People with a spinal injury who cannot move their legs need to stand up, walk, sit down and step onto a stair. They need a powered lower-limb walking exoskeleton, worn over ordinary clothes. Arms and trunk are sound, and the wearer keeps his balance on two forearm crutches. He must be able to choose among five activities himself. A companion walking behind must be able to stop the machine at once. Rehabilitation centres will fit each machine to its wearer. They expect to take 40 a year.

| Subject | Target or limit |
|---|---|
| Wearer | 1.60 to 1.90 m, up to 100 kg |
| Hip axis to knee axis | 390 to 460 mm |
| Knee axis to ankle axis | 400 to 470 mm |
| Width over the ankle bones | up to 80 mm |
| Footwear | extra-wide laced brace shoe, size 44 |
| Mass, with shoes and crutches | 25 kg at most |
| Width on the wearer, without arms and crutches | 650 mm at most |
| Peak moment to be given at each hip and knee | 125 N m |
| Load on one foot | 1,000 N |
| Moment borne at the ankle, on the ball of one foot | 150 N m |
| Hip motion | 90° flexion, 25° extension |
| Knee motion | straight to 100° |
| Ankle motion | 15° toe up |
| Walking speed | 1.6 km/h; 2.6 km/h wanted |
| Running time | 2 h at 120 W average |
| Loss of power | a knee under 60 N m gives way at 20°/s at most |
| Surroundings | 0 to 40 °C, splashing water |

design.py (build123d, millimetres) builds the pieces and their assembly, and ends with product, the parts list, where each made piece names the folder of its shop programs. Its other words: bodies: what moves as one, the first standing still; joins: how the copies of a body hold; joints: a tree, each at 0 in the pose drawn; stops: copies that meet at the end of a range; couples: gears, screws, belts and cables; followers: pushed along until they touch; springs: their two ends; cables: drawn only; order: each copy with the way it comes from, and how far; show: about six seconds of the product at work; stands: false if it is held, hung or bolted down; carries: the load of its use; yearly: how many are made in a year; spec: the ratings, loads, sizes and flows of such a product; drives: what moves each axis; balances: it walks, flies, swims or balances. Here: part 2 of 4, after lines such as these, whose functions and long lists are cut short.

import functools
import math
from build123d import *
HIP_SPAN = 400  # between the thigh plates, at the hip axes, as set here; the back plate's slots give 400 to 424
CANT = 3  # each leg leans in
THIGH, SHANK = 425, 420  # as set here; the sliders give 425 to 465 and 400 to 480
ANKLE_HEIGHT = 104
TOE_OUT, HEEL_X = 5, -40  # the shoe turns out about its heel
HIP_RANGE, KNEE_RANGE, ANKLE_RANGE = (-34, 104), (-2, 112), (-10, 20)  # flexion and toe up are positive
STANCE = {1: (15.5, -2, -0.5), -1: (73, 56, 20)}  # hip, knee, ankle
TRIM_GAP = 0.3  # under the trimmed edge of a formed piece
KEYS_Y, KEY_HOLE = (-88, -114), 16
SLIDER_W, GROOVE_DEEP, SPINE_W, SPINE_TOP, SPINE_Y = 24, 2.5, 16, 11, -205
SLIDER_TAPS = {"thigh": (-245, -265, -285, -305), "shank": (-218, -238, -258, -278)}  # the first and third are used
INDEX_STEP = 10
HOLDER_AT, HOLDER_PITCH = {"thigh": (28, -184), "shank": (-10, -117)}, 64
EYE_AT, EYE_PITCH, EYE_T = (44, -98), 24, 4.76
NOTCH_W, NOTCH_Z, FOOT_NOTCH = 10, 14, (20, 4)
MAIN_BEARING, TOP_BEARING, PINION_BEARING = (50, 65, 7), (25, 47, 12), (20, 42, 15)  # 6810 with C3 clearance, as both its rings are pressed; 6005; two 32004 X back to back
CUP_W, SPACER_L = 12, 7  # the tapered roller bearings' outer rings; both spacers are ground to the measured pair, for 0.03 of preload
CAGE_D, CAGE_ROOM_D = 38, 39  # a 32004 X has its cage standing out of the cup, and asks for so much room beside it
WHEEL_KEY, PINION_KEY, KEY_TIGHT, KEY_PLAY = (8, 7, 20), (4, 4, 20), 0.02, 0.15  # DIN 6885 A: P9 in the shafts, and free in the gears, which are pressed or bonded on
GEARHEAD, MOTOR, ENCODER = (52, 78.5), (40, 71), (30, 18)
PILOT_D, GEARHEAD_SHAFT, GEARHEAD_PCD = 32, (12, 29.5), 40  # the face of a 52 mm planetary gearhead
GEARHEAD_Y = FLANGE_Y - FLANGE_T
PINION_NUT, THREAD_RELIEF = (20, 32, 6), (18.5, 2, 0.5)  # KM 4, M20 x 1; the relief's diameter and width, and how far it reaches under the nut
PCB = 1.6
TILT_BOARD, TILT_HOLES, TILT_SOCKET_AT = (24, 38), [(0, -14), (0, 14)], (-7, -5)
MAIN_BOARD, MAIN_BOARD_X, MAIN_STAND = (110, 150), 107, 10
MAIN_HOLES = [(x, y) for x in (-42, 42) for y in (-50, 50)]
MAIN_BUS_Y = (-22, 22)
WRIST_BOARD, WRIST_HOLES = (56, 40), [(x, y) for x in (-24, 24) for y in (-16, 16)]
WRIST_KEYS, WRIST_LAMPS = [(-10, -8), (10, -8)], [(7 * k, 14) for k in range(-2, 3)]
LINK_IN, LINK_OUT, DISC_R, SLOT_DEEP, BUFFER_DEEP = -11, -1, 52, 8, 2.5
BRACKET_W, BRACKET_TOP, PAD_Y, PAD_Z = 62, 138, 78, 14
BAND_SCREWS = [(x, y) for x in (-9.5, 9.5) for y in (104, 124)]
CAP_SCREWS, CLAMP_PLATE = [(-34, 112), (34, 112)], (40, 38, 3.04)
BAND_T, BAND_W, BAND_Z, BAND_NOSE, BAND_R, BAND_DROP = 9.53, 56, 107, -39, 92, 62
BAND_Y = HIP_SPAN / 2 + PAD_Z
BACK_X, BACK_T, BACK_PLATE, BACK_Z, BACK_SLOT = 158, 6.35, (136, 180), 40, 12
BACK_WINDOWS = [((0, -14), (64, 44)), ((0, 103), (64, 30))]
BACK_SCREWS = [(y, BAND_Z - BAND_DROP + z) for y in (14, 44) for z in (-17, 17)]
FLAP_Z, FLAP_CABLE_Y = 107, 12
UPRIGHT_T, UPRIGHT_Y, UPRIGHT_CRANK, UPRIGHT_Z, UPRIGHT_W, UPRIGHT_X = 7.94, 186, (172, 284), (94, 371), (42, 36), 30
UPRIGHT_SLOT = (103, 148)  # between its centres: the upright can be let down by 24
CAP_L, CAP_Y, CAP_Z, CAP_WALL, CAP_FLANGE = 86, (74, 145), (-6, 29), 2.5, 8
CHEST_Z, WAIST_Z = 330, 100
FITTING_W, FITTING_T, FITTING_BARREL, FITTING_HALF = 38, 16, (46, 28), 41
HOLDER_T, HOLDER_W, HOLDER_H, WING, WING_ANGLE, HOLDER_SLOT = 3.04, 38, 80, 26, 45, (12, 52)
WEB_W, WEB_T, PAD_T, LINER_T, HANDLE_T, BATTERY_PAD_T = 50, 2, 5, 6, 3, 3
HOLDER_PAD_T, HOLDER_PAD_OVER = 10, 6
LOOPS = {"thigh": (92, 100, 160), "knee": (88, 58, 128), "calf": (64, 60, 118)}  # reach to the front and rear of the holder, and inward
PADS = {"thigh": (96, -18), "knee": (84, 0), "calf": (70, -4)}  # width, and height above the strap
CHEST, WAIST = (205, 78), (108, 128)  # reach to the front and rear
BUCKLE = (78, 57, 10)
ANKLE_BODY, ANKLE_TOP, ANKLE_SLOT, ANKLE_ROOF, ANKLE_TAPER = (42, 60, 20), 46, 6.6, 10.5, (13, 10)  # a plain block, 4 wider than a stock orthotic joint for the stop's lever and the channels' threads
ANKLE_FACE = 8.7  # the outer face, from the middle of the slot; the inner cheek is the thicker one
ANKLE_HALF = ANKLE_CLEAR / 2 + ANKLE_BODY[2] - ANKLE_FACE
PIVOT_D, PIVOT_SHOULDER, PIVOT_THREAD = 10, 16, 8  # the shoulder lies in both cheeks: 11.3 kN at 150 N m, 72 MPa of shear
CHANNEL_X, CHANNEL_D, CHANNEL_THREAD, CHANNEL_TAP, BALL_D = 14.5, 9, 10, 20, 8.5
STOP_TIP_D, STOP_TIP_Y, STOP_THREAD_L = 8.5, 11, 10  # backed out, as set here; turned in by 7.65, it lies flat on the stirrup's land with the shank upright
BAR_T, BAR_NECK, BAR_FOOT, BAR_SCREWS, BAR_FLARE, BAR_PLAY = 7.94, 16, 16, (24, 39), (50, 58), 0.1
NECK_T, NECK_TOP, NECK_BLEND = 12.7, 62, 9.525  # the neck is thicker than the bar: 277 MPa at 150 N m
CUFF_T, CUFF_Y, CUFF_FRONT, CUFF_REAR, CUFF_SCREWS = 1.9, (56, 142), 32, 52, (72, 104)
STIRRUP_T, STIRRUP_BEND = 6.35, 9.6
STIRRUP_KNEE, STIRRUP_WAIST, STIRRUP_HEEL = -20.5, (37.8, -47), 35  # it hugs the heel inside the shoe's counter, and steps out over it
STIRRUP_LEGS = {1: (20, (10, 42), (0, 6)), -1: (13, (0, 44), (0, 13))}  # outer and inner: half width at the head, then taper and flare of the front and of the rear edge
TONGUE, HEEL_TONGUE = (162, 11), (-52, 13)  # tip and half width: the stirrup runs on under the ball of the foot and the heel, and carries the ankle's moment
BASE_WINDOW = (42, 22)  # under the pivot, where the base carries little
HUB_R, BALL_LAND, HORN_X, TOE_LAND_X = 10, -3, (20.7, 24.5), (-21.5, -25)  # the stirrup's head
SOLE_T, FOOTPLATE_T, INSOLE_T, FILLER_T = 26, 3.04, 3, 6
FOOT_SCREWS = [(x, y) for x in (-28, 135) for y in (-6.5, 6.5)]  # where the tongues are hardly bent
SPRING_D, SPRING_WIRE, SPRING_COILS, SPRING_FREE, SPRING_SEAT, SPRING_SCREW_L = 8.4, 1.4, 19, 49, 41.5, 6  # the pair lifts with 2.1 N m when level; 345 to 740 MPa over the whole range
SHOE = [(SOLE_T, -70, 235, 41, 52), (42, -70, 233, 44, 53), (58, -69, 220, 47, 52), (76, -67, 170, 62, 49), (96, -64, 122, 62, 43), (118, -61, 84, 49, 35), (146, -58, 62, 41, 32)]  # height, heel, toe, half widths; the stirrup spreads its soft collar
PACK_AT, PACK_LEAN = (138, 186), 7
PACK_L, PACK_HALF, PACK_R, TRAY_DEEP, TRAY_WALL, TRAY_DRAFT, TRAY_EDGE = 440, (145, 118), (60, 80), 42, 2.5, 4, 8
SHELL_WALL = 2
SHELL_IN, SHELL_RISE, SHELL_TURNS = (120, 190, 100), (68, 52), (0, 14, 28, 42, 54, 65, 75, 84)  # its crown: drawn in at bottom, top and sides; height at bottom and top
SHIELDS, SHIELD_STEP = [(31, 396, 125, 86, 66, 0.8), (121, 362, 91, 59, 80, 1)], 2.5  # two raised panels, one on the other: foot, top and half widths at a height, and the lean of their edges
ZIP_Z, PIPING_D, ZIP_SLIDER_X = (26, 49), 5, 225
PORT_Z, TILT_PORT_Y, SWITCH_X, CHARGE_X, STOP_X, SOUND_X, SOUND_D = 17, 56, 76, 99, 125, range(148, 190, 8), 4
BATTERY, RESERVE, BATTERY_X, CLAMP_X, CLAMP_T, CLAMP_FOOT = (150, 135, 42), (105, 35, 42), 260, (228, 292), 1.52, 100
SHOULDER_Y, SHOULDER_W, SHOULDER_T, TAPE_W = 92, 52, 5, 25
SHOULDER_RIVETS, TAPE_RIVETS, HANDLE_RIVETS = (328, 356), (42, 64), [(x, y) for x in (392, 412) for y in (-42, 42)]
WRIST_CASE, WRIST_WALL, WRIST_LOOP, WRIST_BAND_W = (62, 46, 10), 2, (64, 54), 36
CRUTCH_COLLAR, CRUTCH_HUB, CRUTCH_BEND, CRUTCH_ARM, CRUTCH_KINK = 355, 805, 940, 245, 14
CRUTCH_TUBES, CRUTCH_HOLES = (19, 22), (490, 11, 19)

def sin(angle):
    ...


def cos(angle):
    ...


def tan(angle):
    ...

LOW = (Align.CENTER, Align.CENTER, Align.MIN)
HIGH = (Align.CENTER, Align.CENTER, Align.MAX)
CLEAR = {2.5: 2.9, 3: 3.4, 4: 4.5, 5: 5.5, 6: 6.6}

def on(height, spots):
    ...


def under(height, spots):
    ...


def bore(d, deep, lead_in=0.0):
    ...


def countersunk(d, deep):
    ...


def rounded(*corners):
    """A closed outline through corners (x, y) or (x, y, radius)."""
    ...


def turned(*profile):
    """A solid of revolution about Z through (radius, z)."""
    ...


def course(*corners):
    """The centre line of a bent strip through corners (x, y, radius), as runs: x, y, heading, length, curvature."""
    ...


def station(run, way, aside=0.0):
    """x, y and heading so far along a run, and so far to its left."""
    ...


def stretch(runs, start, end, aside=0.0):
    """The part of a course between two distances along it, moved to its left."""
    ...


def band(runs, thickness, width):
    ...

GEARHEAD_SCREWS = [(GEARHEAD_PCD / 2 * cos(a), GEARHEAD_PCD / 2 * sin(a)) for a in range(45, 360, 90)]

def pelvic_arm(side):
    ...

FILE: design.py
def make_right_pelvic_arm():
    return pelvic_arm(-1)


BACK_HOLES = [(k * y, z) for k in (-1, 1) for y, z in BACK_SCREWS]
BACK_SLOTS = [(y + math.copysign(BACK_SLOT / 2, y), z) for y, z in BACK_HOLES]  # for the wearer's width
FLAP_SCREWS = [(k * 45, FLAP_Z + z) for k in (-1, 1) for z in (-16, 16)]


def back_outline(inset=0):
    half, top, low = BACK_PLATE[0] / 2 - inset, BACK_Z + BACK_PLATE[1] / 2 - inset, BACK_Z - BACK_PLATE[1] / 2 + inset
    return rounded((-half + 22, low, 18), (half - 22, low, 18), (half, 10, 30), (half, top, 10), (-half, top, 10), (-half, 10, 30))


def make_back_plate():
    with BuildPart() as plate:
        with BuildSketch():
            add(back_outline())
            with Locations(*BACK_SLOTS):
                SlotCenterToCenter(BACK_SLOT, CLEAR[6], mode=Mode.SUBTRACT)
            for middle, size in BACK_WINDOWS:
                with Locations(middle):
                    RectangleRounded(*size, 12, mode=Mode.SUBTRACT)
        extrude(amount=BACK_T)
        with on(BACK_T, FLAP_SCREWS):
            bore(4, BACK_T)
    return plate.part


def make_back_pad():
    with BuildPart() as pad:
        with BuildSketch():
            add(back_outline(-3))
            with Locations(*BACK_SLOTS):
                SlotCenterToCenter(BACK_SLOT, 13, mode=Mode.SUBTRACT)
        extrude(amount=2 * PAD_T)
    return pad.part


FLAP_COURSE = course((-52, 1), (-36, 1, 4), (-30, 24, 8), (30, 24, 8), (36, 1, 4), (52, 1))


def make_cable_flap():  # the cables slide under it, so that the pack draws on their loops as it moves
    with BuildPart() as flap:
        add(band(FLAP_COURSE, WEB_T, 52))
        with Locations(Plane.ZX.offset(WEB_T)):
            with Locations(*[(z - FLAP_Z, y) for y, z in FLAP_SCREWS]):
                bore(CLEAR[4], WEB_T)
    return flap.part


UPRIGHT_BASE = BAND_Y + BAND_T + UPRIGHT_T / 2
UPRIGHT_COURSE = course((UPRIGHT_BASE, UPRIGHT_Z[0]), (UPRIGHT_BASE, UPRIGHT_CRANK[0], 3.5 * UPRIGHT_T), (UPRIGHT_Y, UPRIGHT_CRANK[1], 3.5 * UPRIGHT_T), (UPRIGHT_Y, UPRIGHT_Z[1]))
CHEST_SCREWS = [(UPRIGHT_X, CHEST_Z + k * HOLDER_PITCH / 2) for k in (-1, 1)]


@functools.cache
def upright(side):
    with BuildPart() as bar:
        add(band(UPRIGHT_COURSE, UPRIGHT_T, 200))
        (low, top), (foot, head), (x, y, heading, length, _) = UPRIGHT_Z, (w / 2 for w in UPRIGHT_W), UPRIGHT_COURSE[2]
        side_view = ((-foot, -top), (foot, -top), (foot, 3, 60), (UPRIGHT_X + head, length, 60), (UPRIGHT_X + head, top), (UPRIGHT_X - head, top), (UPRIGHT_X - head, length + 3, 60), (-foot, -3, 60))
        with BuildSketch(Plane((x, y, 0), (0, 0, 1), (-math.sin(heading), math.cos(heading), 0))):  # it steps back where it leans in
            add(rounded(*[(-side * across, *rest) for across, *rest in side_view]))
        extrude(amount=top, both=True, mode=Mode.INTERSECT)
        fillet([edge for edge in bar.edges().filter_by(Axis.X) if not low + 1 < edge.center().Y < top - 1], 5)
        with BuildSketch(Plane.ZY):
            with Locations(*[(x, sum(UPRIGHT_SLOT) / 2) for x, _ in BAND_SCREWS[::2]]):  # for the wearer's height
                SlotCenterToCenter(UPRIGHT_SLOT[1] - UPRIGHT_SLOT[0], CLEAR[6], rotation=90)
            with Locations(*[(-side * x, z) for x, z in CHEST_SCREWS]):
                Circle(CLEAR[5] / 2)
        extrude(amount=2 * UPRIGHT_BASE, both=True, mode=Mode.SUBTRACT)
    return bar.part


def make_left_upright():
    return upright(1)


def make_right_upright():
    return upright(-1)


def make_clamp_plate():  # spreads the band screws' heads over the upright's slots
    with BuildPart() as plate:
        with BuildSketch():
            with Locations((0, (BAND_SCREWS[0][1] + BAND_SCREWS[1][1]) / 2)):
                RectangleRounded(*CLAMP_PLATE[:2], 4)
            with Locations(*BAND_SCREWS):
                Circle(CLEAR[6] / 2, mode=Mode.SUBTRACT)
        extrude(amount=CLAMP_PLATE[2])
    return plate.part


def barrel(low, high, inner, outer, length):
    """A D-shaped body along X."""
    with BuildPart() as body:
        extrude(Plane.YZ * rounded((low, inner), (high, inner), (high, outer, 0.6 * (outer - inner)), (low, outer, 0.6 * (outer - inner))), length / 2, both=True)
    return body.part


@functools.cache
def hip_cap(side):
    (low, high), (inner, outer) = CAP_Y, CAP_Z
    with BuildPart() as cap:
        add(barrel(low + 1.5, high - 1.5, inner, outer, CAP_L - 2))
        flange = barrel(low, high, inner, outer + 3, CAP_FLANGE)
        with Locations(*[(k * (CAP_L - CAP_FLANGE) / 2, 0) for k in (-1, 1)]):
            add(flange.fillet(1.2, [e for e in flange.edges() if abs(e.center().X) > 1 and e.center().Z > inner + 1]))
        add(barrel(low + 1.5 + CAP_WALL, high - 1.5 - CAP_WALL, inner, outer - CAP_WALL, CAP_L - 2 * CAP_WALL), mode=Mode.SUBTRACT)
        with on(BAND_T, CAP_SCREWS):
            Cylinder(5, outer - BAND_T - 1, align=LOW)
        with on(outer + 4, CAP_SCREWS):
            bore(CLEAR[3], outer + 4)
            bore(6.2, outer + 4 - BAND_T - 4)
        with Locations((0, high, inner), (0, low, inner)):  # openings for the upright, the band and the bracket
            Box(UPRIGHT_W[0] + 2, 20, BAND_T + UPRIGHT_T + 0.6 - inner, align=LOW, mode=Mode.SUBTRACT)
        with Locations((side * CAP_L / 2, BAND_Z, inner)):
            Box(20, BAND_W + 1, BAND_T - inner, align=LOW, mode=Mode.SUBTRACT)
        with Locations((0, (PAD_Y + BRACKET_TOP) / 2, inner)):
            Box(BRACKET_W + 1, BRACKET_TOP - PAD_Y + 3, 0.5 - inner, align=LOW, mode=Mode.SUBTRACT)
    return cap.part


def make_left_hip_cap():
    return hip_cap(1)


def make_right_hip_cap():
    return hip_cap(-1)


TILT_Z = 9


def make_top_fitting():  # the left one holds the tilt sensor
    with BuildPart() as fitting:
        with BuildSketch():
            RectangleRounded(FITTING_W, 2 * FITTING_HALF, 5)
        extrude(amount=FITTING_T)
        fillet(fitting.faces().sort_by(Axis.Z)[-1].edges(), 4)
        with Locations(Pos(0, FITTING_HALF - FITTING_BARREL[1] / 2 + 2, FITTING_T - 3) * Rot(0, 90, 0)):
            roll = Cylinder(FITTING_BARREL[1] / 2, FITTING_BARREL[0], mode=Mode.PRIVATE)
        add(roll.fillet(2, roll.edges().filter_by(GeomType.CIRCLE)))
        split(bisect_by=Plane.XY)
        Box(TILT_BOARD[0] + 6, TILT_BOARD[1] + 12, TILT_Z, align=LOW, mode=Mode.SUBTRACT)
        with Locations((FITTING_W / 2, TILT_SOCKET_AT[1], 0)):  # the lead leaves to the rear
            Box(FITTING_W, 4, 7.5, align=LOW, mode=Mode.SUBTRACT)
        with under(0, [(0, k * HOLDER_PITCH / 2) for k in (-1, 1)]):
            bore(6, 10.5)
        with under(TILT_Z, TILT_HOLES):
            bore(1.7, 5.5)
    return fitting.part


# Straps. A holder lies on the XZ plane, and the limb is toward +Y.

WING_TIP = (HOLDER_W / 2 + WING * cos(WING_ANGLE), HOLDER_T / 2 + WING * sin(WING_ANGLE))
HOLDER_COURSE = course((-WING_TIP[0], WING_TIP[1]), (-HOLDER_W / 2, HOLDER_T / 2, 3.5 * HOLDER_T), (HOLDER_W / 2, HOLDER_T / 2, 3.5 * HOLDER_T), WING_TIP)
WEB_Y = HOLDER_T + WEB_T / 2


def length_of(runs):
    return sum(run[3] for run in runs)


def make_strap_holder():
    with BuildPart() as holder:
        add(band(HOLDER_COURSE, HOLDER_T, HOLDER_H))
        fillet([edge for edge in holder.edges() if abs(edge.length - HOLDER_T) < 0.01 and abs(edge.center().X) > WING_TIP[0] - 1], 8)
        bend = HOLDER_COURSE[0][3] + HOLDER_COURSE[1][3] + 1
        for start in (bend - HOLDER_SLOT[0] - 2, length_of(HOLDER_COURSE) - bend):  # slots for 50 mm webbing
            add(band(stretch(HOLDER_COURSE, start, start + HOLDER_SLOT[0] + 2), HOLDER_T + 1, HOLDER_SLOT[1]), mode=Mode.SUBTRACT)
        with Locations(Plane.ZX.offset(HOLDER_T)):
            with Locations(*[(k * HOLDER_PITCH / 2, 0) for k in (-1, 1)]):
                bore(CLEAR[5], HOLDER_T)
    return holder.part

def holder_pad_course():
    """On the webbing and the screws' heads, then along both wings and past their tips."""
    level, lift = HOLDER_T + WEB_T + HOLDER_PAD_T / 2, (HOLDER_T + HOLDER_PAD_T) / 2
    x, y = WING_TIP[0] + HOLDER_PAD_OVER * cos(WING_ANGLE) - lift * sin(WING_ANGLE), WING_TIP[1] + HOLDER_PAD_OVER * sin(WING_ANGLE) + lift * cos(WING_ANGLE)
    bend = x - (y - level) / tan(WING_ANGLE)
    return course((-x, y), (-bend, level, 2 * HOLDER_PAD_T), (bend, level, 2 * HOLDER_PAD_T), (x, y))


def make_holder_pad():  # keeps all metal off the wearer
    return band(holder_pad_course(), HOLDER_PAD_T, HOLDER_H + 2 * HOLDER_PAD_OVER)


def make_strap_eye():  # for a groin strap
    with BuildPart() as eye:
        with BuildSketch():
            with Locations((9, 0)):
                RectangleRounded(34, 44, 4)
            with Locations((19, 0)):
                SlotOverall(TAPE_W + 3, 5, rotation=90, mode=Mode.SUBTRACT)
            with Locations(*[(0, k * EYE_PITCH / 2) for k in (-1, 1)]):
                Circle(CLEAR[4] / 2, mode=Mode.SUBTRACT)
        extrude(amount=EYE_T)
    return eye.part


def loop_course(front, rear, inward, gate=WING_TIP[0] - 6):
    """Round a limb and through a holder; the ends lap round its inner side with hook and loop tape."""
    lap, near = WEB_T + 0.05, (min(front - gate, 0.47 * inward), min(rear - gate, 0.47 * inward))
    far = [min(inward - WEB_Y - r - 8, (front + rear) / 2 - 7) for r in near]
    return course((rear - lap, inward - far[1] - 3), (rear - lap, inward, far[1] - lap), (-front, inward, far[0]), (-front, WEB_Y, near[0]), (rear, WEB_Y, near[1]), (rear, inward + lap, far[1]),
                  (-front - lap, inward + lap, far[0] + lap), (-front - lap, inward - far[0] - 5))


LOOP_COURSES = {name: loop_course(*reach) for name, reach in LOOPS.items()}


def pad_course(name):
    """Inside a loop, round the front of the limb."""
    runs = LOOP_COURSES[name]
    front = stretch(runs, length_of(runs[:3]) - 5, length_of(runs[:5]) + 0.72 * runs[5][3], (WEB_T + PAD_T) / 2)
    x, y, heading = station(front[-1], front[-1][3])
    return [*front, (x, y, heading, PAD_T + 1, 0)]


def make_thigh_strap():
    return band(LOOP_COURSES["thigh"], WEB_T, WEB_W)


def make_knee_strap():
    return band(LOOP_COURSES["knee"], WEB_T, WEB_W)


def make_calf_strap():
    return band(LOOP_COURSES["calf"], WEB_T, WEB_W)


def make_thigh_pad():
    return band(pad_course("thigh"), PAD_T, PADS["thigh"][0])


def make_knee_pad():
    return band(pad_course("knee"), PAD_T, PADS["knee"][0])


def make_calf_pad():
    return band(pad_course("calf"), PAD_T, PADS["calf"][0])


def belt_course(front, rear, half):
    """Round the trunk and through both holders; the ends are sewn to the halves of a buckle."""
    end, gate = BUCKLE[0] / 2 - 22, WING_TIP[0] - 4
    nose, tail = min(front - gate, half - end - 24), min(rear - gate, half - 40)
    return course((-front, -end), (-front, -half, nose), (rear, -half, tail), (rear, half, tail), (-front, half, nose), (-front, end))


WAIST_HALF = HIP_SPAN / 2 + WAIST_Z * sin(CANT) + (LINK_IN - WEB_Y) * cos(CANT) - WEB_W / 2 * sin(CANT)
CHEST_COURSE = belt_course(*CHEST, UPRIGHT_Y - UPRIGHT_T / 2 - WEB_Y)
WAIST_COURSE = belt_course(*WAIST, WAIST_HALF)


def make_chest_strap():
    return band(CHEST_COURSE, WEB_T, WEB_W)


def make_waist_strap():
    return band(WAIST_COURSE, WEB_T, WEB_W)


# Ankles and feet

BAR_Z = ANKLE_HALF + ANKLE_FACE - NECK_T  # from the middle of the ankle to the inner faces of its bars
FOOT_Z = GROOVE_DEEP - BAR_T - BAR_Z  # the middle of the ankle, from the shank plate
ANKLE_INDEX = [SHANK + SLIDER_TAPS["shank"][2] + INDEX_STEP * k for k in range(7)]


def bar_outline(top):
    neck, half, (low, high) = BAR_NECK / 2, SLIDER_W / 2 - 0.1, BAR_FLARE
    return rounded((-neck, BAR_FOOT, 4), (neck, BAR_FOOT, 4), (neck, low, 12), (half, high, 12), (half, top, 6), (-half, top, 6), (-half, high, 12), (-neck, low, 12))


def ankle_bar(top, holes):
    with BuildPart() as bar:
        extrude(bar_outline(top), NECK_T)
        with BuildSketch(Plane.YZ):
            with Locations((NECK_TOP - NECK_BLEND, BAR_T)):
                RectangleRounded(2 * top, 3 * NECK_BLEND, NECK_BLEND, align=(Align.MIN, Align.MIN))
        extrude(amount=SLIDER_W, both=True, mode=Mode.SUBTRACT)
        for heights, d in ((BAR_SCREWS, CLEAR[5]), (CUFF_SCREWS, 5), (holes, CLEAR[6])):
            for y in heights:
                with Locations((0, y, NECK_T)):
                    bore(d, NECK_T)
    return bar.part


def make_ankle_slider():
    return ankle_bar(ANKLE_INDEX[-1] + 10, ANKLE_INDEX)


def make_inner_bar():
    return ankle_bar(CUFF_Y[1], ())


CUFF_HALF = BAR_Z - CUFF_T / 2
CUFF_R = CUFF_REAR - SLIDER_W / 2 - 1
CUFF_COURSE = course((-CUFF_FRONT, -CUFF_HALF), (CUFF_REAR, -CUFF_HALF, CUFF_R), (CUFF_REAR, CUFF_HALF, CUFF_R), (-CUFF_FRONT, CUFF_HALF))
CUFF_MID, CUFF_H = sum(CUFF_Y) / 2, CUFF_Y[1] - CUFF_Y[0]
ANKLE_STRAP_HALF, ANKLE_STRAP_END, ANKLE_STRAP_FRONT = BAR_Z + WEB_T / 2, -SLIDER_W / 2 - 1, -64
ANKLE_STRAP_COURSE = course((ANKLE_STRAP_END, ANKLE_STRAP_HALF), *[(ANKLE_STRAP_FRONT, k * ANKLE_STRAP_HALF, -ANKLE_STRAP_FRONT - CUFF_FRONT) for k in (1, -1)], (ANKLE_STRAP_END, -ANKLE_STRAP_HALF))
LINER_COURSE = stretch(CUFF_COURSE, 0, length_of(CUFF_COURSE), (CUFF_T + LINER_T) / 2)


def make_calf_cuff():
    with BuildPart() as cuff:
        add(band(CUFF_COURSE, CUFF_T, CUFF_H))
        with Locations(*[Pos(0, 0, y - CUFF_MID) * Rot(90, 0, 0) for y in CUFF_SCREWS]):
            Cylinder(CLEAR[5] / 2, 3 * BAR_Z, mode=Mode.SUBTRACT)
    return cuff.part


def make_cuff_liner():  # covers the whole cuff and its screws' heads
    return band(LINER_COURSE, LINER_T, CUFF_H + 6)


def make_ankle_strap():  # peels off the cuff's hook tape to let the foot in
    return band(ANKLE_STRAP_COURSE, WEB_T, WEB_W)


@functools.cache
def make_ankle_joint():  # double-action orthotic joint: the rear channel takes the spring, the front one the stop screw; the outer one carries the ankle's whole moment
    width, height, thick = ANKLE_BODY
    half, low = width / 2, ANKLE_TOP - height
    with BuildPart() as joint:
        with BuildSketch(Plane.XY.offset(ANKLE_FACE)):
            add(rounded((-half, low + ANKLE_TAPER[1], 4), (ANKLE_TAPER[0] - half, low, 6), (half - ANKLE_TAPER[0], low, 6), (half, low + ANKLE_TAPER[1], 4), (half, ANKLE_TOP), (-half, ANKLE_TOP)))
        extrude(amount=-thick)
        with BuildSketch(Plane.XY.offset(ANKLE_FACE)):  # the bar's seat
            with Locations((0, BAR_FOOT)):
                RectangleRounded(BAR_NECK + BAR_PLAY, height, 3.5, align=(Align.CENTER, Align.MIN))
        extrude(amount=-NECK_T, mode=Mode.SUBTRACT)
        with Locations((0, ANKLE_ROOF)):
            Box(2 * width, height, ANKLE_SLOT, align=(Align.CENTER, Align.MAX, Align.CENTER), mode=Mode.SUBTRACT)
        with Locations(Plane.ZX.offset(ANKLE_TOP)):
            with Locations((0, -CHANNEL_X), (0, CHANNEL_X)):
                bore(CHANNEL_D, height)
                bore(CHANNEL_THREAD, CHANNEL_TAP)
        with on(ANKLE_FACE, [(0, y) for y in BAR_SCREWS]):
            bore(5, thick)
        with Locations((0, 0, ANKLE_FACE)):
            bore(PIVOT_D + 0.02, PIVOT_SHOULDER)
            bore(PIVOT_THREAD, thick)
    return joint.part


def make_inner_ankle_joint():  # it ends on the open cuff, which passes a tenth of the moment, and is of aluminium
    return make_ankle_joint()


STIRRUP_DROP = ANKLE_HEIGHT - SOLE_T - STIRRUP_T / 2
SOLE_IN = STIRRUP_DROP * tan(CANT)
STIRRUP_CORNERS = {way: [(way * ANKLE_HALF, STIRRUP_KNEE), (way * STIRRUP_WAIST[0], STIRRUP_WAIST[1]), (way * STIRRUP_HEEL, (way * STIRRUP_HEEL * sin(CANT) - STIRRUP_DROP) / cos(CANT))] for way in STIRRUP_LEGS}
STIRRUP_COURSE = course((-ANKLE_HALF, ANKLE_ROOF), *[(x, y, STIRRUP_BEND + STIRRUP_T / 2) for x, y in STIRRUP_CORNERS[-1] + STIRRUP_CORNERS[1][::-1]], (ANKLE_HALF, ANKLE_ROOF))
STIRRUP_BASE = Rot(0, 0, CANT) * Pos(-SOLE_IN, -STIRRUP_DROP - STIRRUP_T / 2) * Rot(90, 0, 0)  # its underside
BASE_EDGES = {way: (STIRRUP_BASE.inverse() * Pos(*station(STIRRUP_COURSE[6], STIRRUP_COURSE[6][3] * (way > 0))[:2])).position.X for way in STIRRUP_LEGS}  # where the bends begin


def land(x, height, ankle):
    """The stirrup's edge, so far behind the pivot, that lies level at that height when the ankle is turned so far."""
    return x, (height + x * sin(ankle)) / cos(ankle)


def leg_reach(way, share):
    """How far a leg of the stirrup reaches to the front and to the rear, at that share of its length from the head."""
    half, *edges = STIRRUP_LEGS[way]
    return [half + taper * share + flare * share**6 for taper, flare in edges]


def stirrup_leg(side, way):
    """From the head down to the base, with its edges square to the sheet."""
    runs = STIRRUP_COURSE[7:12] if way > 0 else STIRRUP_COURSE[1:6]
    with BuildPart() as leg:
        for share in (k / 24 for k in range(25)):
            last = stretch(runs, 0, share * length_of(runs))[-1] if share else (*runs[0][:3], 0, 0)
            x, y, heading = station(last, last[3])
            front, rear = leg_reach(way, 1 - share if way > 0 else share)
            with BuildSketch(Plane((x, y, side * (front - rear) / 2), (0, 0, 1), (math.cos(heading), math.sin(heading), 0))):
                Rectangle(front + rear, STIRRUP_T + 2)
        loft()
        add(band(runs, STIRRUP_T, 2 * TONGUE[0]), mode=Mode.INTERSECT)
    return leg.part


def stirrup_head(side, way):
    """The horn behind the ball lands flat on the joint's roof with the toe down, and the front ramp with the toe up; the level land between ramp and hub is the stop screw's."""
    half, low = STIRRUP_LEGS[way][0], ANKLE_ROOF - STIRRUP_COURSE[0][3]
    horn, ramp = [land(x, ANKLE_ROOF, ANKLE_RANGE[0]) for x in HORN_X[::-1]], [land(x, ANKLE_ROOF, ANKLE_RANGE[1]) for x in TOE_LAND_X]
    corners = ((half, low), (half, low + 4, 6), (HORN_X[1], -6, 4), *horn, (HORN_X[0] - 1, BALL_LAND, 1), (0, BALL_LAND), (0, ramp[0][1]), *ramp, (TOE_LAND_X[1], -2, 5), (-half, low + 4, 8), (-half, low))
    with BuildPart() as head:
        with BuildSketch(Plane.ZY.offset(-way * ANKLE_HALF)) as side_view:
            add(rounded(*[(-side * x, *rest) for x, *rest in corners]))
            Circle(HUB_R)
            fillet(side_view.vertices().filter_by(lambda v: abs(math.hypot(v.X, v.Y) - HUB_R) < 0.01 and abs(v.Y - (BALL_LAND if side * v.X < 0 else ramp[0][1])) < 0.01), 1.5)
            Circle(PIVOT_D / 2 + 0.015, mode=Mode.SUBTRACT)
        extrude(amount=STIRRUP_T / 2, both=True)
    return head.part


def tongue_outline():
    """The stirrup's base in a left shoe, with the toe toward +X."""
    corners = {}
    for way, edge in BASE_EDGES.items():
        front, rear = leg_reach(way, 1)
        corners[way] = [(HEEL_TONGUE[0], way * HEEL_TONGUE[1], 8), (-rear, edge), (front, edge), (TONGUE[0], way * TONGUE[1], 8)]
    return rounded(*corners[-1], *corners[1][::-1])


@functools.cache
def stirrup(side):
    with BuildPart() as piece:
        with BuildPart(mode=Mode.PRIVATE) as base:
            with BuildSketch():
                add(tongue_outline())
                SlotOverall(*BASE_WINDOW, mode=Mode.SUBTRACT)
            extrude(amount=STIRRUP_T)
            with on(STIRRUP_T, FOOT_SCREWS):
                bore(3, STIRRUP_T)
        add(STIRRUP_BASE * Pos(0, 0, -STIRRUP_T * (side < 0)) * Location(Plane((0, 0, 0), (0, side, 0), (0, 0, -side))) * base.part)
        for way in STIRRUP_LEGS:
            add(stirrup_leg(side, way))
            add(stirrup_head(side, way))
    return piece.part


def make_left_stirrup():
    return stirrup(1)


def make_right_stirrup():
    return stirrup(-1)


def foot_outline():
    """A left foot, with the toe toward +X; it is narrow between the stirrup's legs."""
    inner, outer = BASE_EDGES[-1], BASE_EDGES[1]
    return rounded((-58, inner, 20), (66, inner, 60), (100, -34, 60), (152, -32, 90), (214, -14, 26), (190, 48, 34), (112, 42, 40), (82, outer, 30), (-58, outer, 20))


def footplate(side):
    with BuildPart() as plate:
        extrude(foot_outline(), FOOTPLATE_T)
        with on(FOOTPLATE_T, FOOT_SCREWS):
            countersunk(3, FOOTPLATE_T)
        if side < 0:
            mirror(about=Plane.XZ, mode=Mode.REPLACE)
    return plate.part


def make_left_footplate():
    return footplate(1)


def make_right_footplate():
    return footplate(-1)


def make_toe_filler():  # firm foam that levels the footplate's underside with the stirrup's tongue
    with BuildPart() as filler:
        extrude(foot_outline(), FILLER_T)
        extrude(offset(tongue_outline(), 1, mode=Mode.PRIVATE), FILLER_T, mode=Mode.SUBTRACT)
        split(bisect_by=Plane.YZ.offset(100), keep=Keep.TOP)
    return filler.part


def ball_height(ankle):
    return (BALL_LAND + BALL_D / 2 - CHANNEL_X * sin(ankle)) / cos(ankle)


def spring_length(side):
    return SPRING_SEAT - ball_height(STANCE[side][2]) - math.sqrt((BALL_D / 2) ** 2 - (SPRING_D / 2 - SPRING_WIRE) ** 2)


def ring(inner, outer, length):
    with BuildPart() as piece:
        Cylinder(outer / 2, length, align=LOW)
        if inner:
            Hole(inner / 2)
    return piece.part


def make_left_toe_spring():
    return ring(SPRING_D - 2 * SPRING_WIRE, SPRING_D, spring_length(1))


def make_right_toe_spring():
    return ring(SPRING_D - 2 * SPRING_WIRE, SPRING_D, spring_length(-1))


# Backpack

PACK_SLANT = math.degrees(math.atan2(PACK_HALF[0] - PACK_HALF[1], PACK_L))


def pack_outline(bottom=0.0, top=0.0, sides=0.0):
    """The pack's outline, drawn in by so much."""
    half = lambda x: PACK_HALF[0] - x * tan(PACK_SLANT) - sides / cos(PACK_SLANT)
    low, high = bottom, PACK_L - top
    radii = [max(r - sides, 0.7 * r - 0.34 * sides) for r in PACK_R]
    return rounded((low, -half(low), radii[0]), (high, -half(high), radii[1]), (high, half(high), radii[1]), (low, half(low), radii[0]))


def tray_body(wall=0.0):
    with BuildPart() as body:
        extrude(Pos(0, 0, TRAY_DEEP) * pack_outline(wall, wall, wall), TRAY_DEEP - wall, dir=(0, 0, -1), taper=TRAY_DRAFT)
        fillet(body.faces().sort_by(Axis.Z)[0].edges(), TRAY_EDGE - wall)
    return body.part


PORT_IN = (TRAY_DEEP - PORT_Z) * tan(TRAY_DRAFT)
PACK_PORTS = [Pos(PORT_IN, y, PORT_Z) * Rot(0, -90 - TRAY_DRAFT, 0) for y in (*MAIN_BUS_Y, TILT_PORT_Y)]  # Z points out of the wall
SWITCH_PORT, CHARGE_PORT, STOP_PORT, *SOUND_PORTS = (Pos(0, -PACK_HALF[0]) * Rot(0, 0, PACK_SLANT) * Pos(x, PORT_IN, PORT_Z) * Rot(90 + TRAY_DRAFT, 0, 0) for x in (SWITCH_X, CHARGE_X, STOP_X, *SOUND_X))
PORT_HOLES = [*zip((*PACK_PORTS, SWITCH_PORT, CHARGE_PORT, STOP_PORT), (15.5, 15.5, 9.1, 12.1, 8.1, 12.1)), *[(port, SOUND_D) for port in SOUND_PORTS]]
TRAY_SCREWS = [(MAIN_BOARD_X + x, y) for x, y in MAIN_HOLES]
CLAMP_SCREWS = [(x, k * CLAMP_FOOT) for x in CLAMP_X for k in (-1, 1)]
STRAP_RIVETS = [(x, k * SHOULDER_Y) for x in SHOULDER_RIVETS + TAPE_RIVETS for k in (-1, 1)]


def make_pack_tray():
    with BuildPart() as tray:
        add(tray_body())
        add(tray_body(TRAY_WALL), mode=Mode.SUBTRACT)
        for spots, d in ((TRAY_SCREWS, CLEAR[3]), (CLAMP_SCREWS, CLEAR[4]), (STRAP_RIVETS + HANDLE_RIVETS, 4.1)):
            with on(TRAY_WALL, spots):
                bore(d, TRAY_WALL)
        for port, d in PORT_HOLES:
            with Locations(port * Pos(0, 0, 1)):
                bore(d, TRAY_WALL + 2)
    return tray.part


def shell_sections(wall=0.0):
    """The pack's outline, drawn in along a quarter ellipse."""
    sections = []
    for turn in SHELL_TURNS:
        rises = (*SHELL_RISE, sum(SHELL_RISE) / 2)
        facing = [math.atan2(reach * sin(turn), rise * cos(turn)) for reach, rise in zip(SHELL_IN, rises)]
        bottom, top, sides = (reach * (1 - cos(turn)) + 0.04 * turn + wall * math.cos(angle) for reach, angle in zip(SHELL_IN, facing))
        low, high = (TRAY_DEEP + rise * sin(turn) - wall * math.sin(angle) for rise, angle in zip(SHELL_RISE, facing))
        slope = math.degrees(math.atan2(low - high, PACK_L - top - bottom))
        sections.append(Pos(bottom, 0, low) * Rot(0, slope, 0) * Pos(-bottom, 0, 0) * pack_outline(bottom, top, sides))
    return sections


@functools.cache
def shell_body(wall=0.0):
    """The crown with its raised panels, or the room inside them."""
    with BuildPart() as body:
        crown = loft(shell_sections(wall))
        for count, (foot, top, low, high, level, lean) in enumerate(SHIELDS, 1):
            with BuildPart(mode=Mode.PRIVATE) as panel:
                insets = [(z, wall * math.hypot(1, lean) + lean * (z - level)) for z in (level, TRAY_DEEP + SHELL_RISE[0] + 4 * SHIELD_STEP)]
                loft([Pos(0, 0, z) * rounded((foot + inset, inset - low, 0.8 * low - inset), (top - inset, inset - high, 0.8 * high - inset), (top - inset, high - inset, 0.8 * high - inset), (foot + inset, low - inset, 0.8 * low - inset))
                      for z, inset in insets])
                add(Pos(0, 0, count * SHIELD_STEP) * crown, mode=Mode.INTERSECT)
            add(panel.part)
    return body.part


def make_pack_shell():
    with BuildPart() as shell:
        add(shell_body())
        add(shell_body(SHELL_WALL), mode=Mode.SUBTRACT)
        split(bisect_by=Plane.XY.offset(TRAY_DEEP + TRIM_GAP))
    return shell.part


CLAMP_HALF = (BATTERY[1] + RESERVE[1]) / 2 + 3
CLAMP_TOP = BATTERY[2] + 2 + CLAMP_T / 2
CLAMP_COURSE = course((-CLAMP_FOOT - 9, CLAMP_T / 2), *[(x, y, 1.75 * CLAMP_T) for x, y in ((-CLAMP_HALF, CLAMP_T / 2), (-CLAMP_HALF, CLAMP_TOP), (CLAMP_HALF, CLAMP_TOP), (CLAMP_HALF, CLAMP_T / 2))], (CLAMP_FOOT + 9, CLAMP_T / 2))


def make_battery_clamp():
    with BuildPart() as clamp:
        add(band(CLAMP_COURSE, CLAMP_T, 20))
        with Locations(Plane.ZX.offset(CLAMP_T)):
            with Locations((0, -CLAMP_FOOT), (0, CLAMP_FOOT)):
                bore(CLEAR[4], CLAMP_T)
    return clamp.part


def make_battery_pad():  # squeezed to two thirds under the clamp
    with BuildPart() as pad:
        Box(2 * CLAMP_HALF - 10, 20, BATTERY_PAD_T, align=LOW)
    return pad.part


# Seen from the side: x up the pack's back, y toward the wearer's chest
SHOULDER_COURSE = course((SHOULDER_RIVETS[0] - 14, SHOULDER_T / 2), (440, SHOULDER_T / 2, 40), (488, 46, 60), (516, 156, 55), (446, 226, 80), (352, 244))


def riveted_band(runs, thickness, width, rivets):
    with BuildPart() as piece:
        add(band(runs, thickness, width))
        with Locations(Plane.ZX.offset(thickness)):
            with Locations(*[(0, x) for x in rivets]):
                bore(4.1, thickness)
    return piece.part


def tape_course():
    """From the foot of the pack under the arm, and up to lie on the shoulder strap's end."""
    end = SHOULDER_COURSE[-1]
    (x, y, _), (near_x, near_y, _) = (station(end, way, -(SHOULDER_T + WEB_T) / 2) for way in (0, end[3]))
    knee = 206
    behind = lambda up: (PACK_AT[0] - UPRIGHT_X - CHEST[1] - WEB_T) / cos(PACK_LEAN) - up * tan(PACK_LEAN)  # on the back of the chest strap
    return course((TAPE_RIVETS[0] - 12, WEB_T / 2), (78, WEB_T / 2, 12), (100, behind(100), 12), (knee - 10, behind(knee - 10), 26), (knee, y + (near_y - y) * (knee - x) / (near_x - x), 40), (x, y))


def make_shoulder_strap():
    return riveted_band(SHOULDER_COURSE, SHOULDER_T, SHOULDER_W, SHOULDER_RIVETS)


def make_shoulder_tape():
    return riveted_band(tape_course(), WEB_T, TAPE_W, TAPE_RIVETS)


def make_tape_tail():  # the shoulder tape's free end, as a piece of its own
    return band(TAIL_COURSE, WEB_T, TAPE_W)


TAIL_COURSE = course((0, WEB_T / 2), (34, WEB_T / 2, 30), (34 + 270 * cos(9), WEB_T / 2 + 270 * sin(9)))
STERNUM_COURSE = course((-SHOULDER_Y - TAPE_W / 2, 0), (-SHOULDER_Y + 22, 0, 40), (-40, 12, 40), (40, 12, 40), (SHOULDER_Y - 22, 0, 40), (SHOULDER_Y + TAPE_W / 2, 0))


def make_sternum_strap():
    return band(STERNUM_COURSE, WEB_T, WEB_W)


HANDLE_COURSE = course((HANDLE_RIVETS[0][0] - 12, HANDLE_T / 2), (PACK_L - 2, HANDLE_T / 2, 20), (PACK_L + 72, 26))


def make_pack_handle():
    with BuildPart() as handle:
        add(band(HANDLE_COURSE, HANDLE_T, 120))
        (x, y, heading, length, _), half = HANDLE_COURSE[-1], HANDLE_RIVETS[1][1]
        start, end = -80, length - 2
        with BuildSketch(Plane((x, y, 0), (math.cos(heading), math.sin(heading), 0), (math.sin(heading), -math.cos(heading), 0))):
            add(rounded((start, -half - 10), (end, -half - 10, 44), (end, half + 10, 44), (start, half + 10)))
            add(rounded((start, -half + 10), (end - 20, -half + 10, 24), (end - 20, half - 10, 24), (start, half - 10)), mode=Mode.SUBTRACT)
        extrude(amount=40, both=True, mode=Mode.INTERSECT)
        with BuildSketch(Plane.XZ), Locations(*HANDLE_RIVETS):
            Circle(4.1 / 2)
        extrude(amount=-HANDLE_T, mode=Mode.SUBTRACT)
    return handle.part


# Wrist selector: its board lies on z = 0, with the keys above and the cell below

WRIST_BACK = 9


def make_wrist_case():
    with BuildPart() as case:
        with BuildSketch():
            RectangleRounded(*WRIST_CASE[:2], 7)
        extrude(amount=WRIST_CASE[2])
        fillet(case.faces().sort_by(Axis.Z)[-1].edges(), 3)
        with BuildSketch():
            RectangleRounded(WRIST_BOARD[0] + 1, WRIST_BOARD[1] + 1, 4.5)
        extrude(amount=WRIST_CASE[2] - WRIST_WALL, mode=Mode.SUBTRACT)
        with on(PCB, WRIST_HOLES):
            Cylinder(3, WRIST_CASE[2] - PCB - WRIST_WALL, align=LOW)
        with under(PCB, WRIST_HOLES):
            bore(1.7, 6)
        for spots, d in ((WRIST_KEYS, KEY_HOLE), (WRIST_LAMPS, 3)):  # two keys, and a lamp for each of the five modes
            with on(WRIST_CASE[2], spots):
                bore(d, WRIST_WALL)
    return case.part


def make_wrist_back():
    with BuildPart() as back:
        with BuildSketch():
            RectangleRounded(*WRIST_CASE[:2], 7)
        extrude(amount=-WRIST_BACK)
        with BuildSketch():
            RectangleRounded(WRIST_BOARD[0] - 1, WRIST_BOARD[1] - 1, 4)
        extrude(amount=WRIST_WALL - WRIST_BACK, mode=Mode.SUBTRACT)
        with on(0, WRIST_HOLES):
            Cylinder(3.6, WRIST_BACK, align=HIGH)
        with under(-WRIST_BACK, WRIST_HOLES):
            bore(2.5, WRIST_BACK)
            bore(4.6, WRIST_BACK - 3)
    return back.part


WRIST_COURSE = loop_course(WRIST_LOOP[0] / 2, WRIST_LOOP[0] / 2, WRIST_LOOP[1] + WEB_Y, 12)


def make_wrist_strap():
    return band(WRIST_COURSE, WEB_T, WRIST_BAND_W)


# Bought parts

KEY_SIZE = {3: 2.5, 4: 3, 5: 4, 6: 5, 8: 6}


def screw(head, d, length, key, top):
    with BuildPart() as piece:
        add(turned(*head, (d / 2, 0.1 * d - length), (0.4 * d, -length), (0, -length)))
        with BuildSketch(Plane.XY.offset(top)):
            RegularPolygon(key / 2, 6, major_radius=False)
        extrude(amount=-0.4 * d, mode=Mode.SUBTRACT)
    return piece.part


def cap_screw(d, length):  # ISO 4762
    r = {3: 5.5, 4: 7, 5: 8.5, 6: 10}[d] / 2
    return screw([(0, d), (0.9 * r, d), (r, 0.9 * d), (r, 0), (d / 2, 0)], d, length, KEY_SIZE[d], d)


def button_screw(d, length):  # ISO 7380
    r, high = {3: 5.7, 4: 7.6, 5: 9.5, 6: 10.5}[d] / 2, 0.55 * d
    return screw([(0, high), (0.45 * r, high), (0.85 * r, 0.6 * high), (r, 0.15 * high), (r, 0), (d / 2, 0)], d, length, {3: 2, 4: 2.5, 5: 3, 6: 4}[d], high)


def flat_screw(d, length):  # ISO 10642
    return screw([(0, 0), (1.12 * d, 0), (d / 2, -0.62 * d)], d, length, {3: 2, 4: 2.5, 5: 3, 6: 4}[d], 0)


def tapping_screw(d, length):
    return turned((0, 0.7 * d), (0.6 * d, 0.7 * d), (0.9 * d, 0.4 * d), (0.9 * d, 0), (d / 2, 0), (d / 2, 0.8 * d - length), (0.2, -length), (0, -length))


def rivet(grip):
    return turned((0, 2.4), (2, 1.9), (3.5, 0), (2, 0), (2, -grip), (3.5, -grip), (2, -grip - 1.9), (0, -grip - 2.4))


def hexagon(flats, height, hole=0):
    with BuildPart() as piece:
        with BuildSketch():
            RegularPolygon(flats / 2, 6, major_radius=False)
            if hole:
                Circle(hole / 2, mode=Mode.SUBTRACT)
        extrude(amount=height)
    return piece.part


def lock_nut(d, flats, height):  # ISO 10511
    with BuildPart() as nut:
        add(hexagon(flats, 0.74 * height, d))
        add(ring(d, 0.9 * flats, height))
    return nut.part


def make_pinion_nut():  # DIN 981, with four slots for a hook spanner
    thread_d, outer, high = PINION_NUT
    with BuildPart() as nut:
        add(turned((thread_d / 2, 0), (outer / 2 - 3, 0), (outer / 2, -1.7), (outer / 2, -high), (thread_d / 2, -high)))
        with PolarLocations(outer / 2, 4):
            Box(4, 4, 2 * high, mode=Mode.SUBTRACT)
    return nut.part


def make_cable_sleeve():  # along Z
    with BuildPart() as sleeve:
        Box(NOTCH_W, NOTCH_W, 14, align=LOW)
        Hole(3.5)
    return sleeve.part


def standoff(d, length, flats):
    """Male and female: the stud points down from z = 0."""
    with BuildPart() as piece:
        add(hexagon(flats, length))
        Cylinder(d / 2, 6, align=HIGH)
        with Locations((0, 0, length)):
            bore(d, 10)
    return piece.part


def insert(d, length):
    return turned((d / 2, 0), (d / 2 + 0.5, 0), (d / 2 + 0.5, -length), (d / 2, -length))


def bearing_ring(size, outer):
    inner, outside, width = size
    r, rib = (inner + (outside - inner) * 0.32) / 2 + 0.03 * outer, 0.2 * width + 0.03 * outer
    track = [(r, 0), (r, width / 2 - rib), (r + 1.2, width / 2 - rib), (r + 1.2, width / 2 + rib), (r, width / 2 + rib), (r, width)]
    seat = (outside if outer else inner) / 2
    return turned(*track, (seat, width, 0.3), (seat, 0, 0.3))


def taper_ring(outer):
    """The cup, or the cone with its rollers, cage and rib, of a tapered roller bearing; their narrow ends are at z = 0."""
    inner, outside, width = PINION_BEARING[0] / 2, PINION_BEARING[1] / 2, PINION_BEARING[2]
    race = lambda z: (outside - 5 + z * tan(13) - 0.03 * (not outer), z)
    if outer:
        return turned(race(0), (outside, 0, 0.3), (outside, CUP_W, 0.3), race(CUP_W))
    return turned((inner, 0, 0.3), (inner + 3, 0), (inner + 3, 1), race(1), race(CUP_W + 0.5), (CAGE_D / 2, CUP_W + 0.5), (CAGE_D / 2, CUP_W + 1.5), (inner + 6, CUP_W + 1.5), (inner + 6, width), (inner, width, 0.3))


def washer(d):  # ISO 7089
    return ring(*{6: (6.4, 12, 1.6)}[d])


def circlip(groove, thick, wide):
    with BuildPart() as clip:
        with BuildSketch():
            with Locations((0.15 * wide, 0)):
                Circle(groove / 2 + 0.85 * wide)
            Circle(groove / 2, mode=Mode.SUBTRACT)
            with Locations((-groove / 2, 0)):
                Rectangle(3 * wide, 2, mode=Mode.SUBTRACT)
        extrude(amount=thick)
    return clip.part


def parallel_key(wide, high, length, edge=0.0):
    with BuildPart() as key:
        with BuildSketch():
            SlotOverall(length, wide)
        extrude(amount=high)
        if edge:
            chamfer(key.edges().filter_by(Plane.XY), edge)
    return key.part


MOTOR_Y = GEARHEAD_Y - GEARHEAD[1]
ENCODER_Y = MOTOR_Y - MOTOR[1]

PINION_KEY_SEAT = Pos(GEARHEAD_SHAFT[0] / 2 - 2.5, 0, GEARHEAD_Y + GEARHEAD_SHAFT[1] - 1.5 - PINION_KEY[2] / 2) * Rot(0, 90, 0)


def make_gearhead():
    shaft, rim = GEARHEAD_SHAFT[0] / 2 + 0.02, GEARHEAD[0] / 2
    with BuildPart() as case:
        add(turned((shaft, GEARHEAD_Y + 3), (PILOT_D / 2, GEARHEAD_Y + 3), (PILOT_D / 2, GEARHEAD_Y), (rim, GEARHEAD_Y), (rim, MOTOR_Y + 2), (rim - 2, MOTOR_Y), (4, MOTOR_Y), (4, MOTOR_Y + 5), (21, MOTOR_Y + 5), (21, GEARHEAD_Y - 22), (shaft, GEARHEAD_Y - 22)))
        with on(GEARHEAD_Y, GEARHEAD_SCREWS):
            bore(5, 10)
    return case.part


def make_gearhead_shaft():  # with its planet carriers
    shaft, tip = GEARHEAD_SHAFT[0] / 2, GEARHEAD_Y + GEARHEAD_SHAFT[1]
    with BuildPart() as output:
        add(turned((0, tip), (shaft - 0.5, tip), (shaft, tip - 0.5), (shaft, GEARHEAD_Y - 22.05), (20, GEARHEAD_Y - 22.05), (20, MOTOR_Y + 6), (3.5, MOTOR_Y + 6), (3.5, MOTOR_Y + 16), (0, MOTOR_Y + 16)))
        with Locations(PINION_KEY_SEAT):
            add(parallel_key(PINION_KEY[0] - KEY_TIGHT, *PINION_KEY[1:]), mode=Mode.SUBTRACT)
    return output.part


def make_motor():
    return turned((3.02, MOTOR_Y), (MOTOR[0] / 2, MOTOR_Y), (MOTOR[0] / 2, ENCODER_Y + 1), (MOTOR[0] / 2 - 1, ENCODER_Y), (3.02, ENCODER_Y), (3.02, ENCODER_Y + 12), (17, ENCODER_Y + 12), (17, MOTOR_Y - 8), (3.02, MOTOR_Y - 8))


def make_motor_rotor():
    return turned((0, MOTOR_Y + 15), (3, MOTOR_Y + 15), (3, MOTOR_Y - 8.05), (16, MOTOR_Y - 8.05), (16, ENCODER_Y + 12.05), (3, ENCODER_Y + 12.05), (3, ENCODER_Y - 12), (0, ENCODER_Y - 12))


def make_motor_encoder():
    return turned((3.5, ENCODER_Y), (ENCODER[0] / 2, ENCODER_Y), (ENCODER[0] / 2, ENCODER_Y - ENCODER[1] + 1), (ENCODER[0] / 2 - 1, ENCODER_Y - ENCODER[1]), (0, ENCODER_Y - ENCODER[1]), (0, ENCODER_Y - 13), (3.5, ENCODER_Y - 13))


def socket(size, sideways=False):
    """On z = 0, open at the top or toward +X, with a slanting side that keys the plug."""
    with BuildPart() as housing:
        Box(*size, align=LOW)
        add(plug_nose(size, sideways, -0.01), mode=Mode.SUBTRACT)
    return housing.part


def plug_nose(size, sideways, play=0.0):
    long, wide, high = size
    with BuildPart() as nose:
        if sideways:
            extrude(Plane.YZ.offset(long / 2) * rounded((0.6 - wide / 2 - play, 0.6 - play), (wide / 2 - 0.6 + play, 0.6 - play), (wide / 2 - 1.4 + play, high - 0.6 + play), (1.4 - wide / 2 - play, high - 0.6 + play)), -0.7 * long)
        else:
            extrude(Pos(0, 0, high) * rounded((0.6 - long / 2 - play, 0.6 - wide / 2 - play), (long / 2 - 0.6 + play, 0.6 - wide / 2 - play), (long / 2 - 1.4 + play, wide / 2 - 0.6 + play), (0.6 - long / 2 - play, wide / 2 - 0.6 + play)), -0.7 * high)
    return nose.part


def plug(size, grip, sideways=False):
    long, wide, high = size
    with BuildPart() as housing:
        add(plug_nose(size, sideways))
        with Locations(((long + grip) / 2, 0, 0.2) if sideways else (0, 0, high)):
            Box(*((grip, wide, high - 0.2) if sideways else (long, wide, grip)), align=LOW)
    return housing.part


def make_key_switch():
    with BuildPart() as switch:
        Box(12, 12, 3.6, align=LOW)
        add(turned((5.3, 3.6), (5.9, 3.6), (7.7, 5), (7.7, 8.6), (7, 9.4), (5.3, 9.4)))
    return switch.part


def make_key_cap():
    return turned((0, 3.6), (5.25, 3.6), (5.25, 11.6, 2.5), (0, 11.6))


def panel_fitting(barrel_d, head, inside):
    """A socket or switch with its head outside the tray's wall and its barbs inside; play is for the scatter of the formed wall."""
    r, play = barrel_d / 2, 0.4
    return turned((0, head), (r, head), (r, 2), (r + 1.5, 1.5), (r + 1.5, play), (r, play), (r, -TRAY_WALL), (r + 0.7, -TRAY_WALL), (r, -TRAY_WALL - 3), (r, -inside), (0, -inside))


def round_socket(barrel_d, inside, _):
    with BuildPart() as housing:
        add(panel_fitting(barrel_d, 2.5, inside))
        with Locations((0, 0, 2.5)):
            bore(barrel_d - 3, 12)
    return housing.part


def round_plug(barrel_d, _, length):
    r = barrel_d / 2
    return turned((0, -9), (r - 1.5, -9), (r - 1.5, 2.5), (r - 0.5, 2.5), (r - 0.5, length - 10), (0.6 * r, length), (0, length))


def battery(size):
    with BuildPart() as pack:
        Box(*size, align=LOW)
        fillet(pack.edges(), 3)
    return pack.part


def make_pivot_screw():
    top, step, r = ANKLE_FACE, ANKLE_FACE - PIVOT_SHOULDER, PIVOT_D / 2 - 0.01
    return screw([(0, top + 2), (6, top + 2), (6.5, top + 1.5), (6.5, top), (r, top), (r, step), (PIVOT_THREAD / 2, step)], PIVOT_THREAD, ANKLE_BODY[2] - top, 5, top + 2)


def make_stop_screw():
    return screw([(0, 0), (CHANNEL_THREAD / 2, 0), (CHANNEL_THREAD / 2, -STOP_THREAD_L), (STOP_TIP_D / 2, -STOP_THREAD_L)], STOP_TIP_D, ANKLE_TOP - STOP_TIP_Y, 5, 0)


def make_spring_screw():
    return screw([(0, 0), (CHANNEL_THREAD / 2, 0)], CHANNEL_THREAD, SPRING_SCREW_L, 5, 0)


def buckle_half(socket_half):
    """Side-release buckle for 50 mm webbing: it lies on z = 0 with the strap along X."""
    long, wide, high = BUCKLE
    way = -1 if socket_half else 1
    with BuildPart() as half:
        with BuildSketch():
            add(rounded((0, -wide / 2), (way * long / 2, -wide / 2, 6), (way * long / 2, wide / 2, 6), (0, wide / 2)))
            with Locations((way * (long / 2 - 7), 0)):
                Rectangle(4.6, WEB_W + 1, mode=Mode.SUBTRACT)
            if socket_half:
                with Locations((-15, -wide / 2 - 3), (-15, wide / 2 + 3)):
                    Circle(10, mode=Mode.SUBTRACT)
        extrude(amount=high)
        with Locations((-12, 0, high / 2)):
            if socket_half:
                Box(24, wide - 8, high - 4, mode=Mode.SUBTRACT)
            else:
                with GridLocations(0, (wide - 12) / 2, 1, 3):  # prongs
                    Box(24, 4, high - 4)
        if not socket_half:
            with Locations((15, 0, 2.5)):
                Box(24, wide - 7, high, align=LOW, mode=Mode.SUBTRACT)
    return half.part


def make_zip():  # with piped tapes, sewn to the rims of tray and shell
    low = (TRAY_DEEP - ZIP_Z[0]) * tan(TRAY_DRAFT)
    with BuildPart() as tape:
        loft([Pos(0, 0, z) * pack_outline(*[inset - 1.5] * 3) for z, inset in ((ZIP_Z[0], low), (TRAY_DEEP, 0), (ZIP_Z[1], 0))], ruled=True)
        loft([Pos(0, 0, z) * pack_outline(*[inset] * 3) for z, inset in ((ZIP_Z[0], low), (TRAY_DEEP, 0), (ZIP_Z[1], 0))], ruled=True, mode=Mode.SUBTRACT)
        with Locations(Pos(0, PACK_HALF[0], sum(ZIP_Z) / 2) * Rot(0, 0, -PACK_SLANT) * Pos(ZIP_SLIDER_X, 1) * Rot(-90, 0, 0)):  # its slider and tab
            Box(16, 10, 4, align=LOW)
            with Locations((-14, 0, 3)):
                Box(26, 7, 2, align=LOW)
    return tape.part


def piping(inset):
    with BuildPart() as cord:
        extrude(pack_outline(*[inset - 1.5 - PIPING_D] * 3), PIPING_D / 2, both=True)
        fillet(cord.edges().filter_by(lambda e: abs(e.center().Z) > 1), PIPING_D / 2 - 0.2)
        extrude(pack_outline(*[inset - 1.5] * 3), PIPING_D, both=True, mode=Mode.SUBTRACT)
    return cord.part


def last_section(height, heel, toe, rear, front, inset=0.0):
    """A level section of a left shoe."""
    heel, toe, rear, front = heel + inset, toe - 2 * inset, rear - inset, front - inset
    long, turn = toe - heel, -6 * (toe / SHOE[0][2]) ** 3
    right = [(heel + 0.25 * rear, 0.68 * rear), (heel + rear, rear), (heel + rear + 0.4 * (long - rear - front), (2 * rear + front) / 3), (toe - 0.3 * long, front), (toe - 0.075 * long, 0.66 * front)]
    points = [(heel, 0), *[(x, -y + turn * (x - heel) / long) for x, y in right], (toe, 2 * turn), *[(x, y + turn * (x - heel) / long) for x, y in right[::-1]]]
    return Face(Wire([Edge.make_spline([Vector(x, y + (x - HEEL_X) * tan(TOE_OUT) + max(height - SOLE_T, 0) * tan(CANT), height) for x, y in points], periodic=True, parameters=list(range(len(points) + 1)))]))


@functools.cache
def shoe_upper(side):
    with BuildPart() as upper:
        loft([last_section(*row) for row in SHOE])
        loft([last_section(*row, 2.5) for row in SHOE], mode=Mode.SUBTRACT)
        collar = rounded((-90, 114), (-48, 114, 10), (-30, 84, 12), (28, 84, 14), (46, 154), (-90, 154))
        extrude(Plane.XZ * collar, 80, both=True, mode=Mode.SUBTRACT)
        for k in range(5):  # laces
            with Locations(Pos(150 - 19 * k, (150 - 19 * k - HEEL_X) * tan(TOE_OUT) + 1, 81.5 + 6.5 * k + 0.8 * k * k) * Rot(90, 0, 14 * (-1) ** k)):
                Cylinder(2.2, 34)
        for x, y, z, radius in ((-71, 2, 103, 10), (104, 6, 114, 13), (104, 23, 112, 13)):  # the heel's pull loop, and the laces' bow
            with Locations(Pos(x, y, z) * Rot(90, 0, 0)):
                Torus(radius, 2)
        if side < 0:
            mirror(about=Plane.XZ, mode=Mode.REPLACE)
    return upper.part


@functools.cache
def shoe_sole(side):
    with BuildPart() as sole:
        extrude(last_section(0, *SHOE[0][1:], -1.5), SOLE_T, dir=(0, 0, 1))
        for cut in (((170, -1), (260, -1), (260, 19), (225, 8, 80)), ((22, -1), (95, -1), (70, 6, 30), (26, 6)), ((-80, -1), (-50, -1), (-80, 7))):  # toe spring, waist and heel
            extrude(Plane.XZ * rounded(*cut), 80, both=True, mode=Mode.SUBTRACT)
        if side < 0:
            mirror(about=Plane.XZ, mode=Mode.REPLACE)
    return sole.part


@functools.cache
def shoe_insole(side):  # the footplate slips under it
    low = SOLE_T + STIRRUP_T + FOOTPLATE_T
    with BuildPart() as insole:
        loft([last_section(*row, 2.5) for row in SHOE])
        extrude(Pos(0, 0, low) * rounded((-80, -29), (56, -29, 60), (120, -60), (250, -60), (250, 80), (120, 80), (56, 29, 60), (-80, 29)), INSOLE_T, mode=Mode.INTERSECT)
        if side < 0:
            mirror(about=Plane.XZ, mode=Mode.REPLACE)
    return insole.part


# A forearm crutch stands along Z, with its grip toward -X
CRUTCH_ELBOW = Pos(0, 0, CRUTCH_BEND) * Rot(0, CRUTCH_KINK, 0)


def make_crutch_tip():
    return turned((0, 0), (23, 0, 3), (23, 11, 3), (18, 13), (21, 19, 2), (14, 74, 2), (CRUTCH_TUBES[0] / 2, 74), (CRUTCH_TUBES[0] / 2, 22), (0, 22))


def make_crutch_leg():
    r = CRUTCH_TUBES[0] / 2
    return turned((r - 1.2, 22), (r, 22), (r, CRUTCH_HOLES[0] + 60), (r - 1.2, CRUTCH_HOLES[0] + 60))


def make_crutch_tube():
    inner, r = CRUTCH_TUBES[0] / 2, CRUTCH_TUBES[1] / 2
    with BuildPart() as tube:
        add(turned((inner, CRUTCH_COLLAR - 12), (r + 1.5, CRUTCH_COLLAR - 12), (r + 1.5, CRUTCH_COLLAR), (r, CRUTCH_COLLAR), (r, CRUTCH_BEND - 60), (inner, CRUTCH_BEND - 60)))
        with Locations(*[Pos(0, 0, CRUTCH_HOLES[0] + CRUTCH_HOLES[2] * k) * Rot(90, 0, 0) for k in range(CRUTCH_HOLES[1])]):
            Cylinder(3.5, 3 * r, mode=Mode.SUBTRACT)
    return tube.part


def make_crutch_handle():
    r = CRUTCH_TUBES[1] / 2
    with BuildPart() as handle:
        add(turned((0, CRUTCH_HUB), (r + 3.5, CRUTCH_HUB), (r + 6, CRUTCH_BEND - 50, 100), (r + 5, CRUTCH_BEND, 5), (0, CRUTCH_BEND)))
        with Locations(CRUTCH_ELBOW * Pos(0, 0, -14)):
            Cylinder(r + 3.5, 44, align=LOW)
        with Locations(Pos(0, 0, CRUTCH_BEND - 22) * Rot(0, -84, 0)):
            add(turned((0, 0), (13, 0), (13, 50, 60), (18, 92, 60), (13, 134, 20), (18, 152, 5), (14, 164, 5), (0, 164)))
        extrude(Plane.XZ * rounded((0, CRUTCH_BEND - 90), (0, CRUTCH_BEND - 20), (-62, CRUTCH_BEND - 16), (-62, CRUTCH_BEND - 27), (-20, CRUTCH_BEND - 38, 24), (-12, CRUTCH_BEND - 90)), 7, both=True)
        with under(CRUTCH_HUB, [(0, 0)]):
            bore(2 * r, CRUTCH_BEND - 60 - CRUTCH_HUB)
        with Locations(CRUTCH_ELBOW * Pos(0, 0, 30)):
            bore(2 * r, 26)
    return handle.part


def make_crutch_arm():
    r = CRUTCH_TUBES[1] / 2
    with BuildPart() as tube:
        add(turned((r - 1.5, 4), (r, 4), (r, CRUTCH_ARM - 40), (r - 1.5, CRUTCH_ARM - 40)))
        with Locations(*[Pos(0, 0, 62 + 25 * k) * Rot(90, 0, 0) for k in range(4)]):
            Cylinder(2.5, 3 * r, mode=Mode.SUBTRACT)
    return tube.part
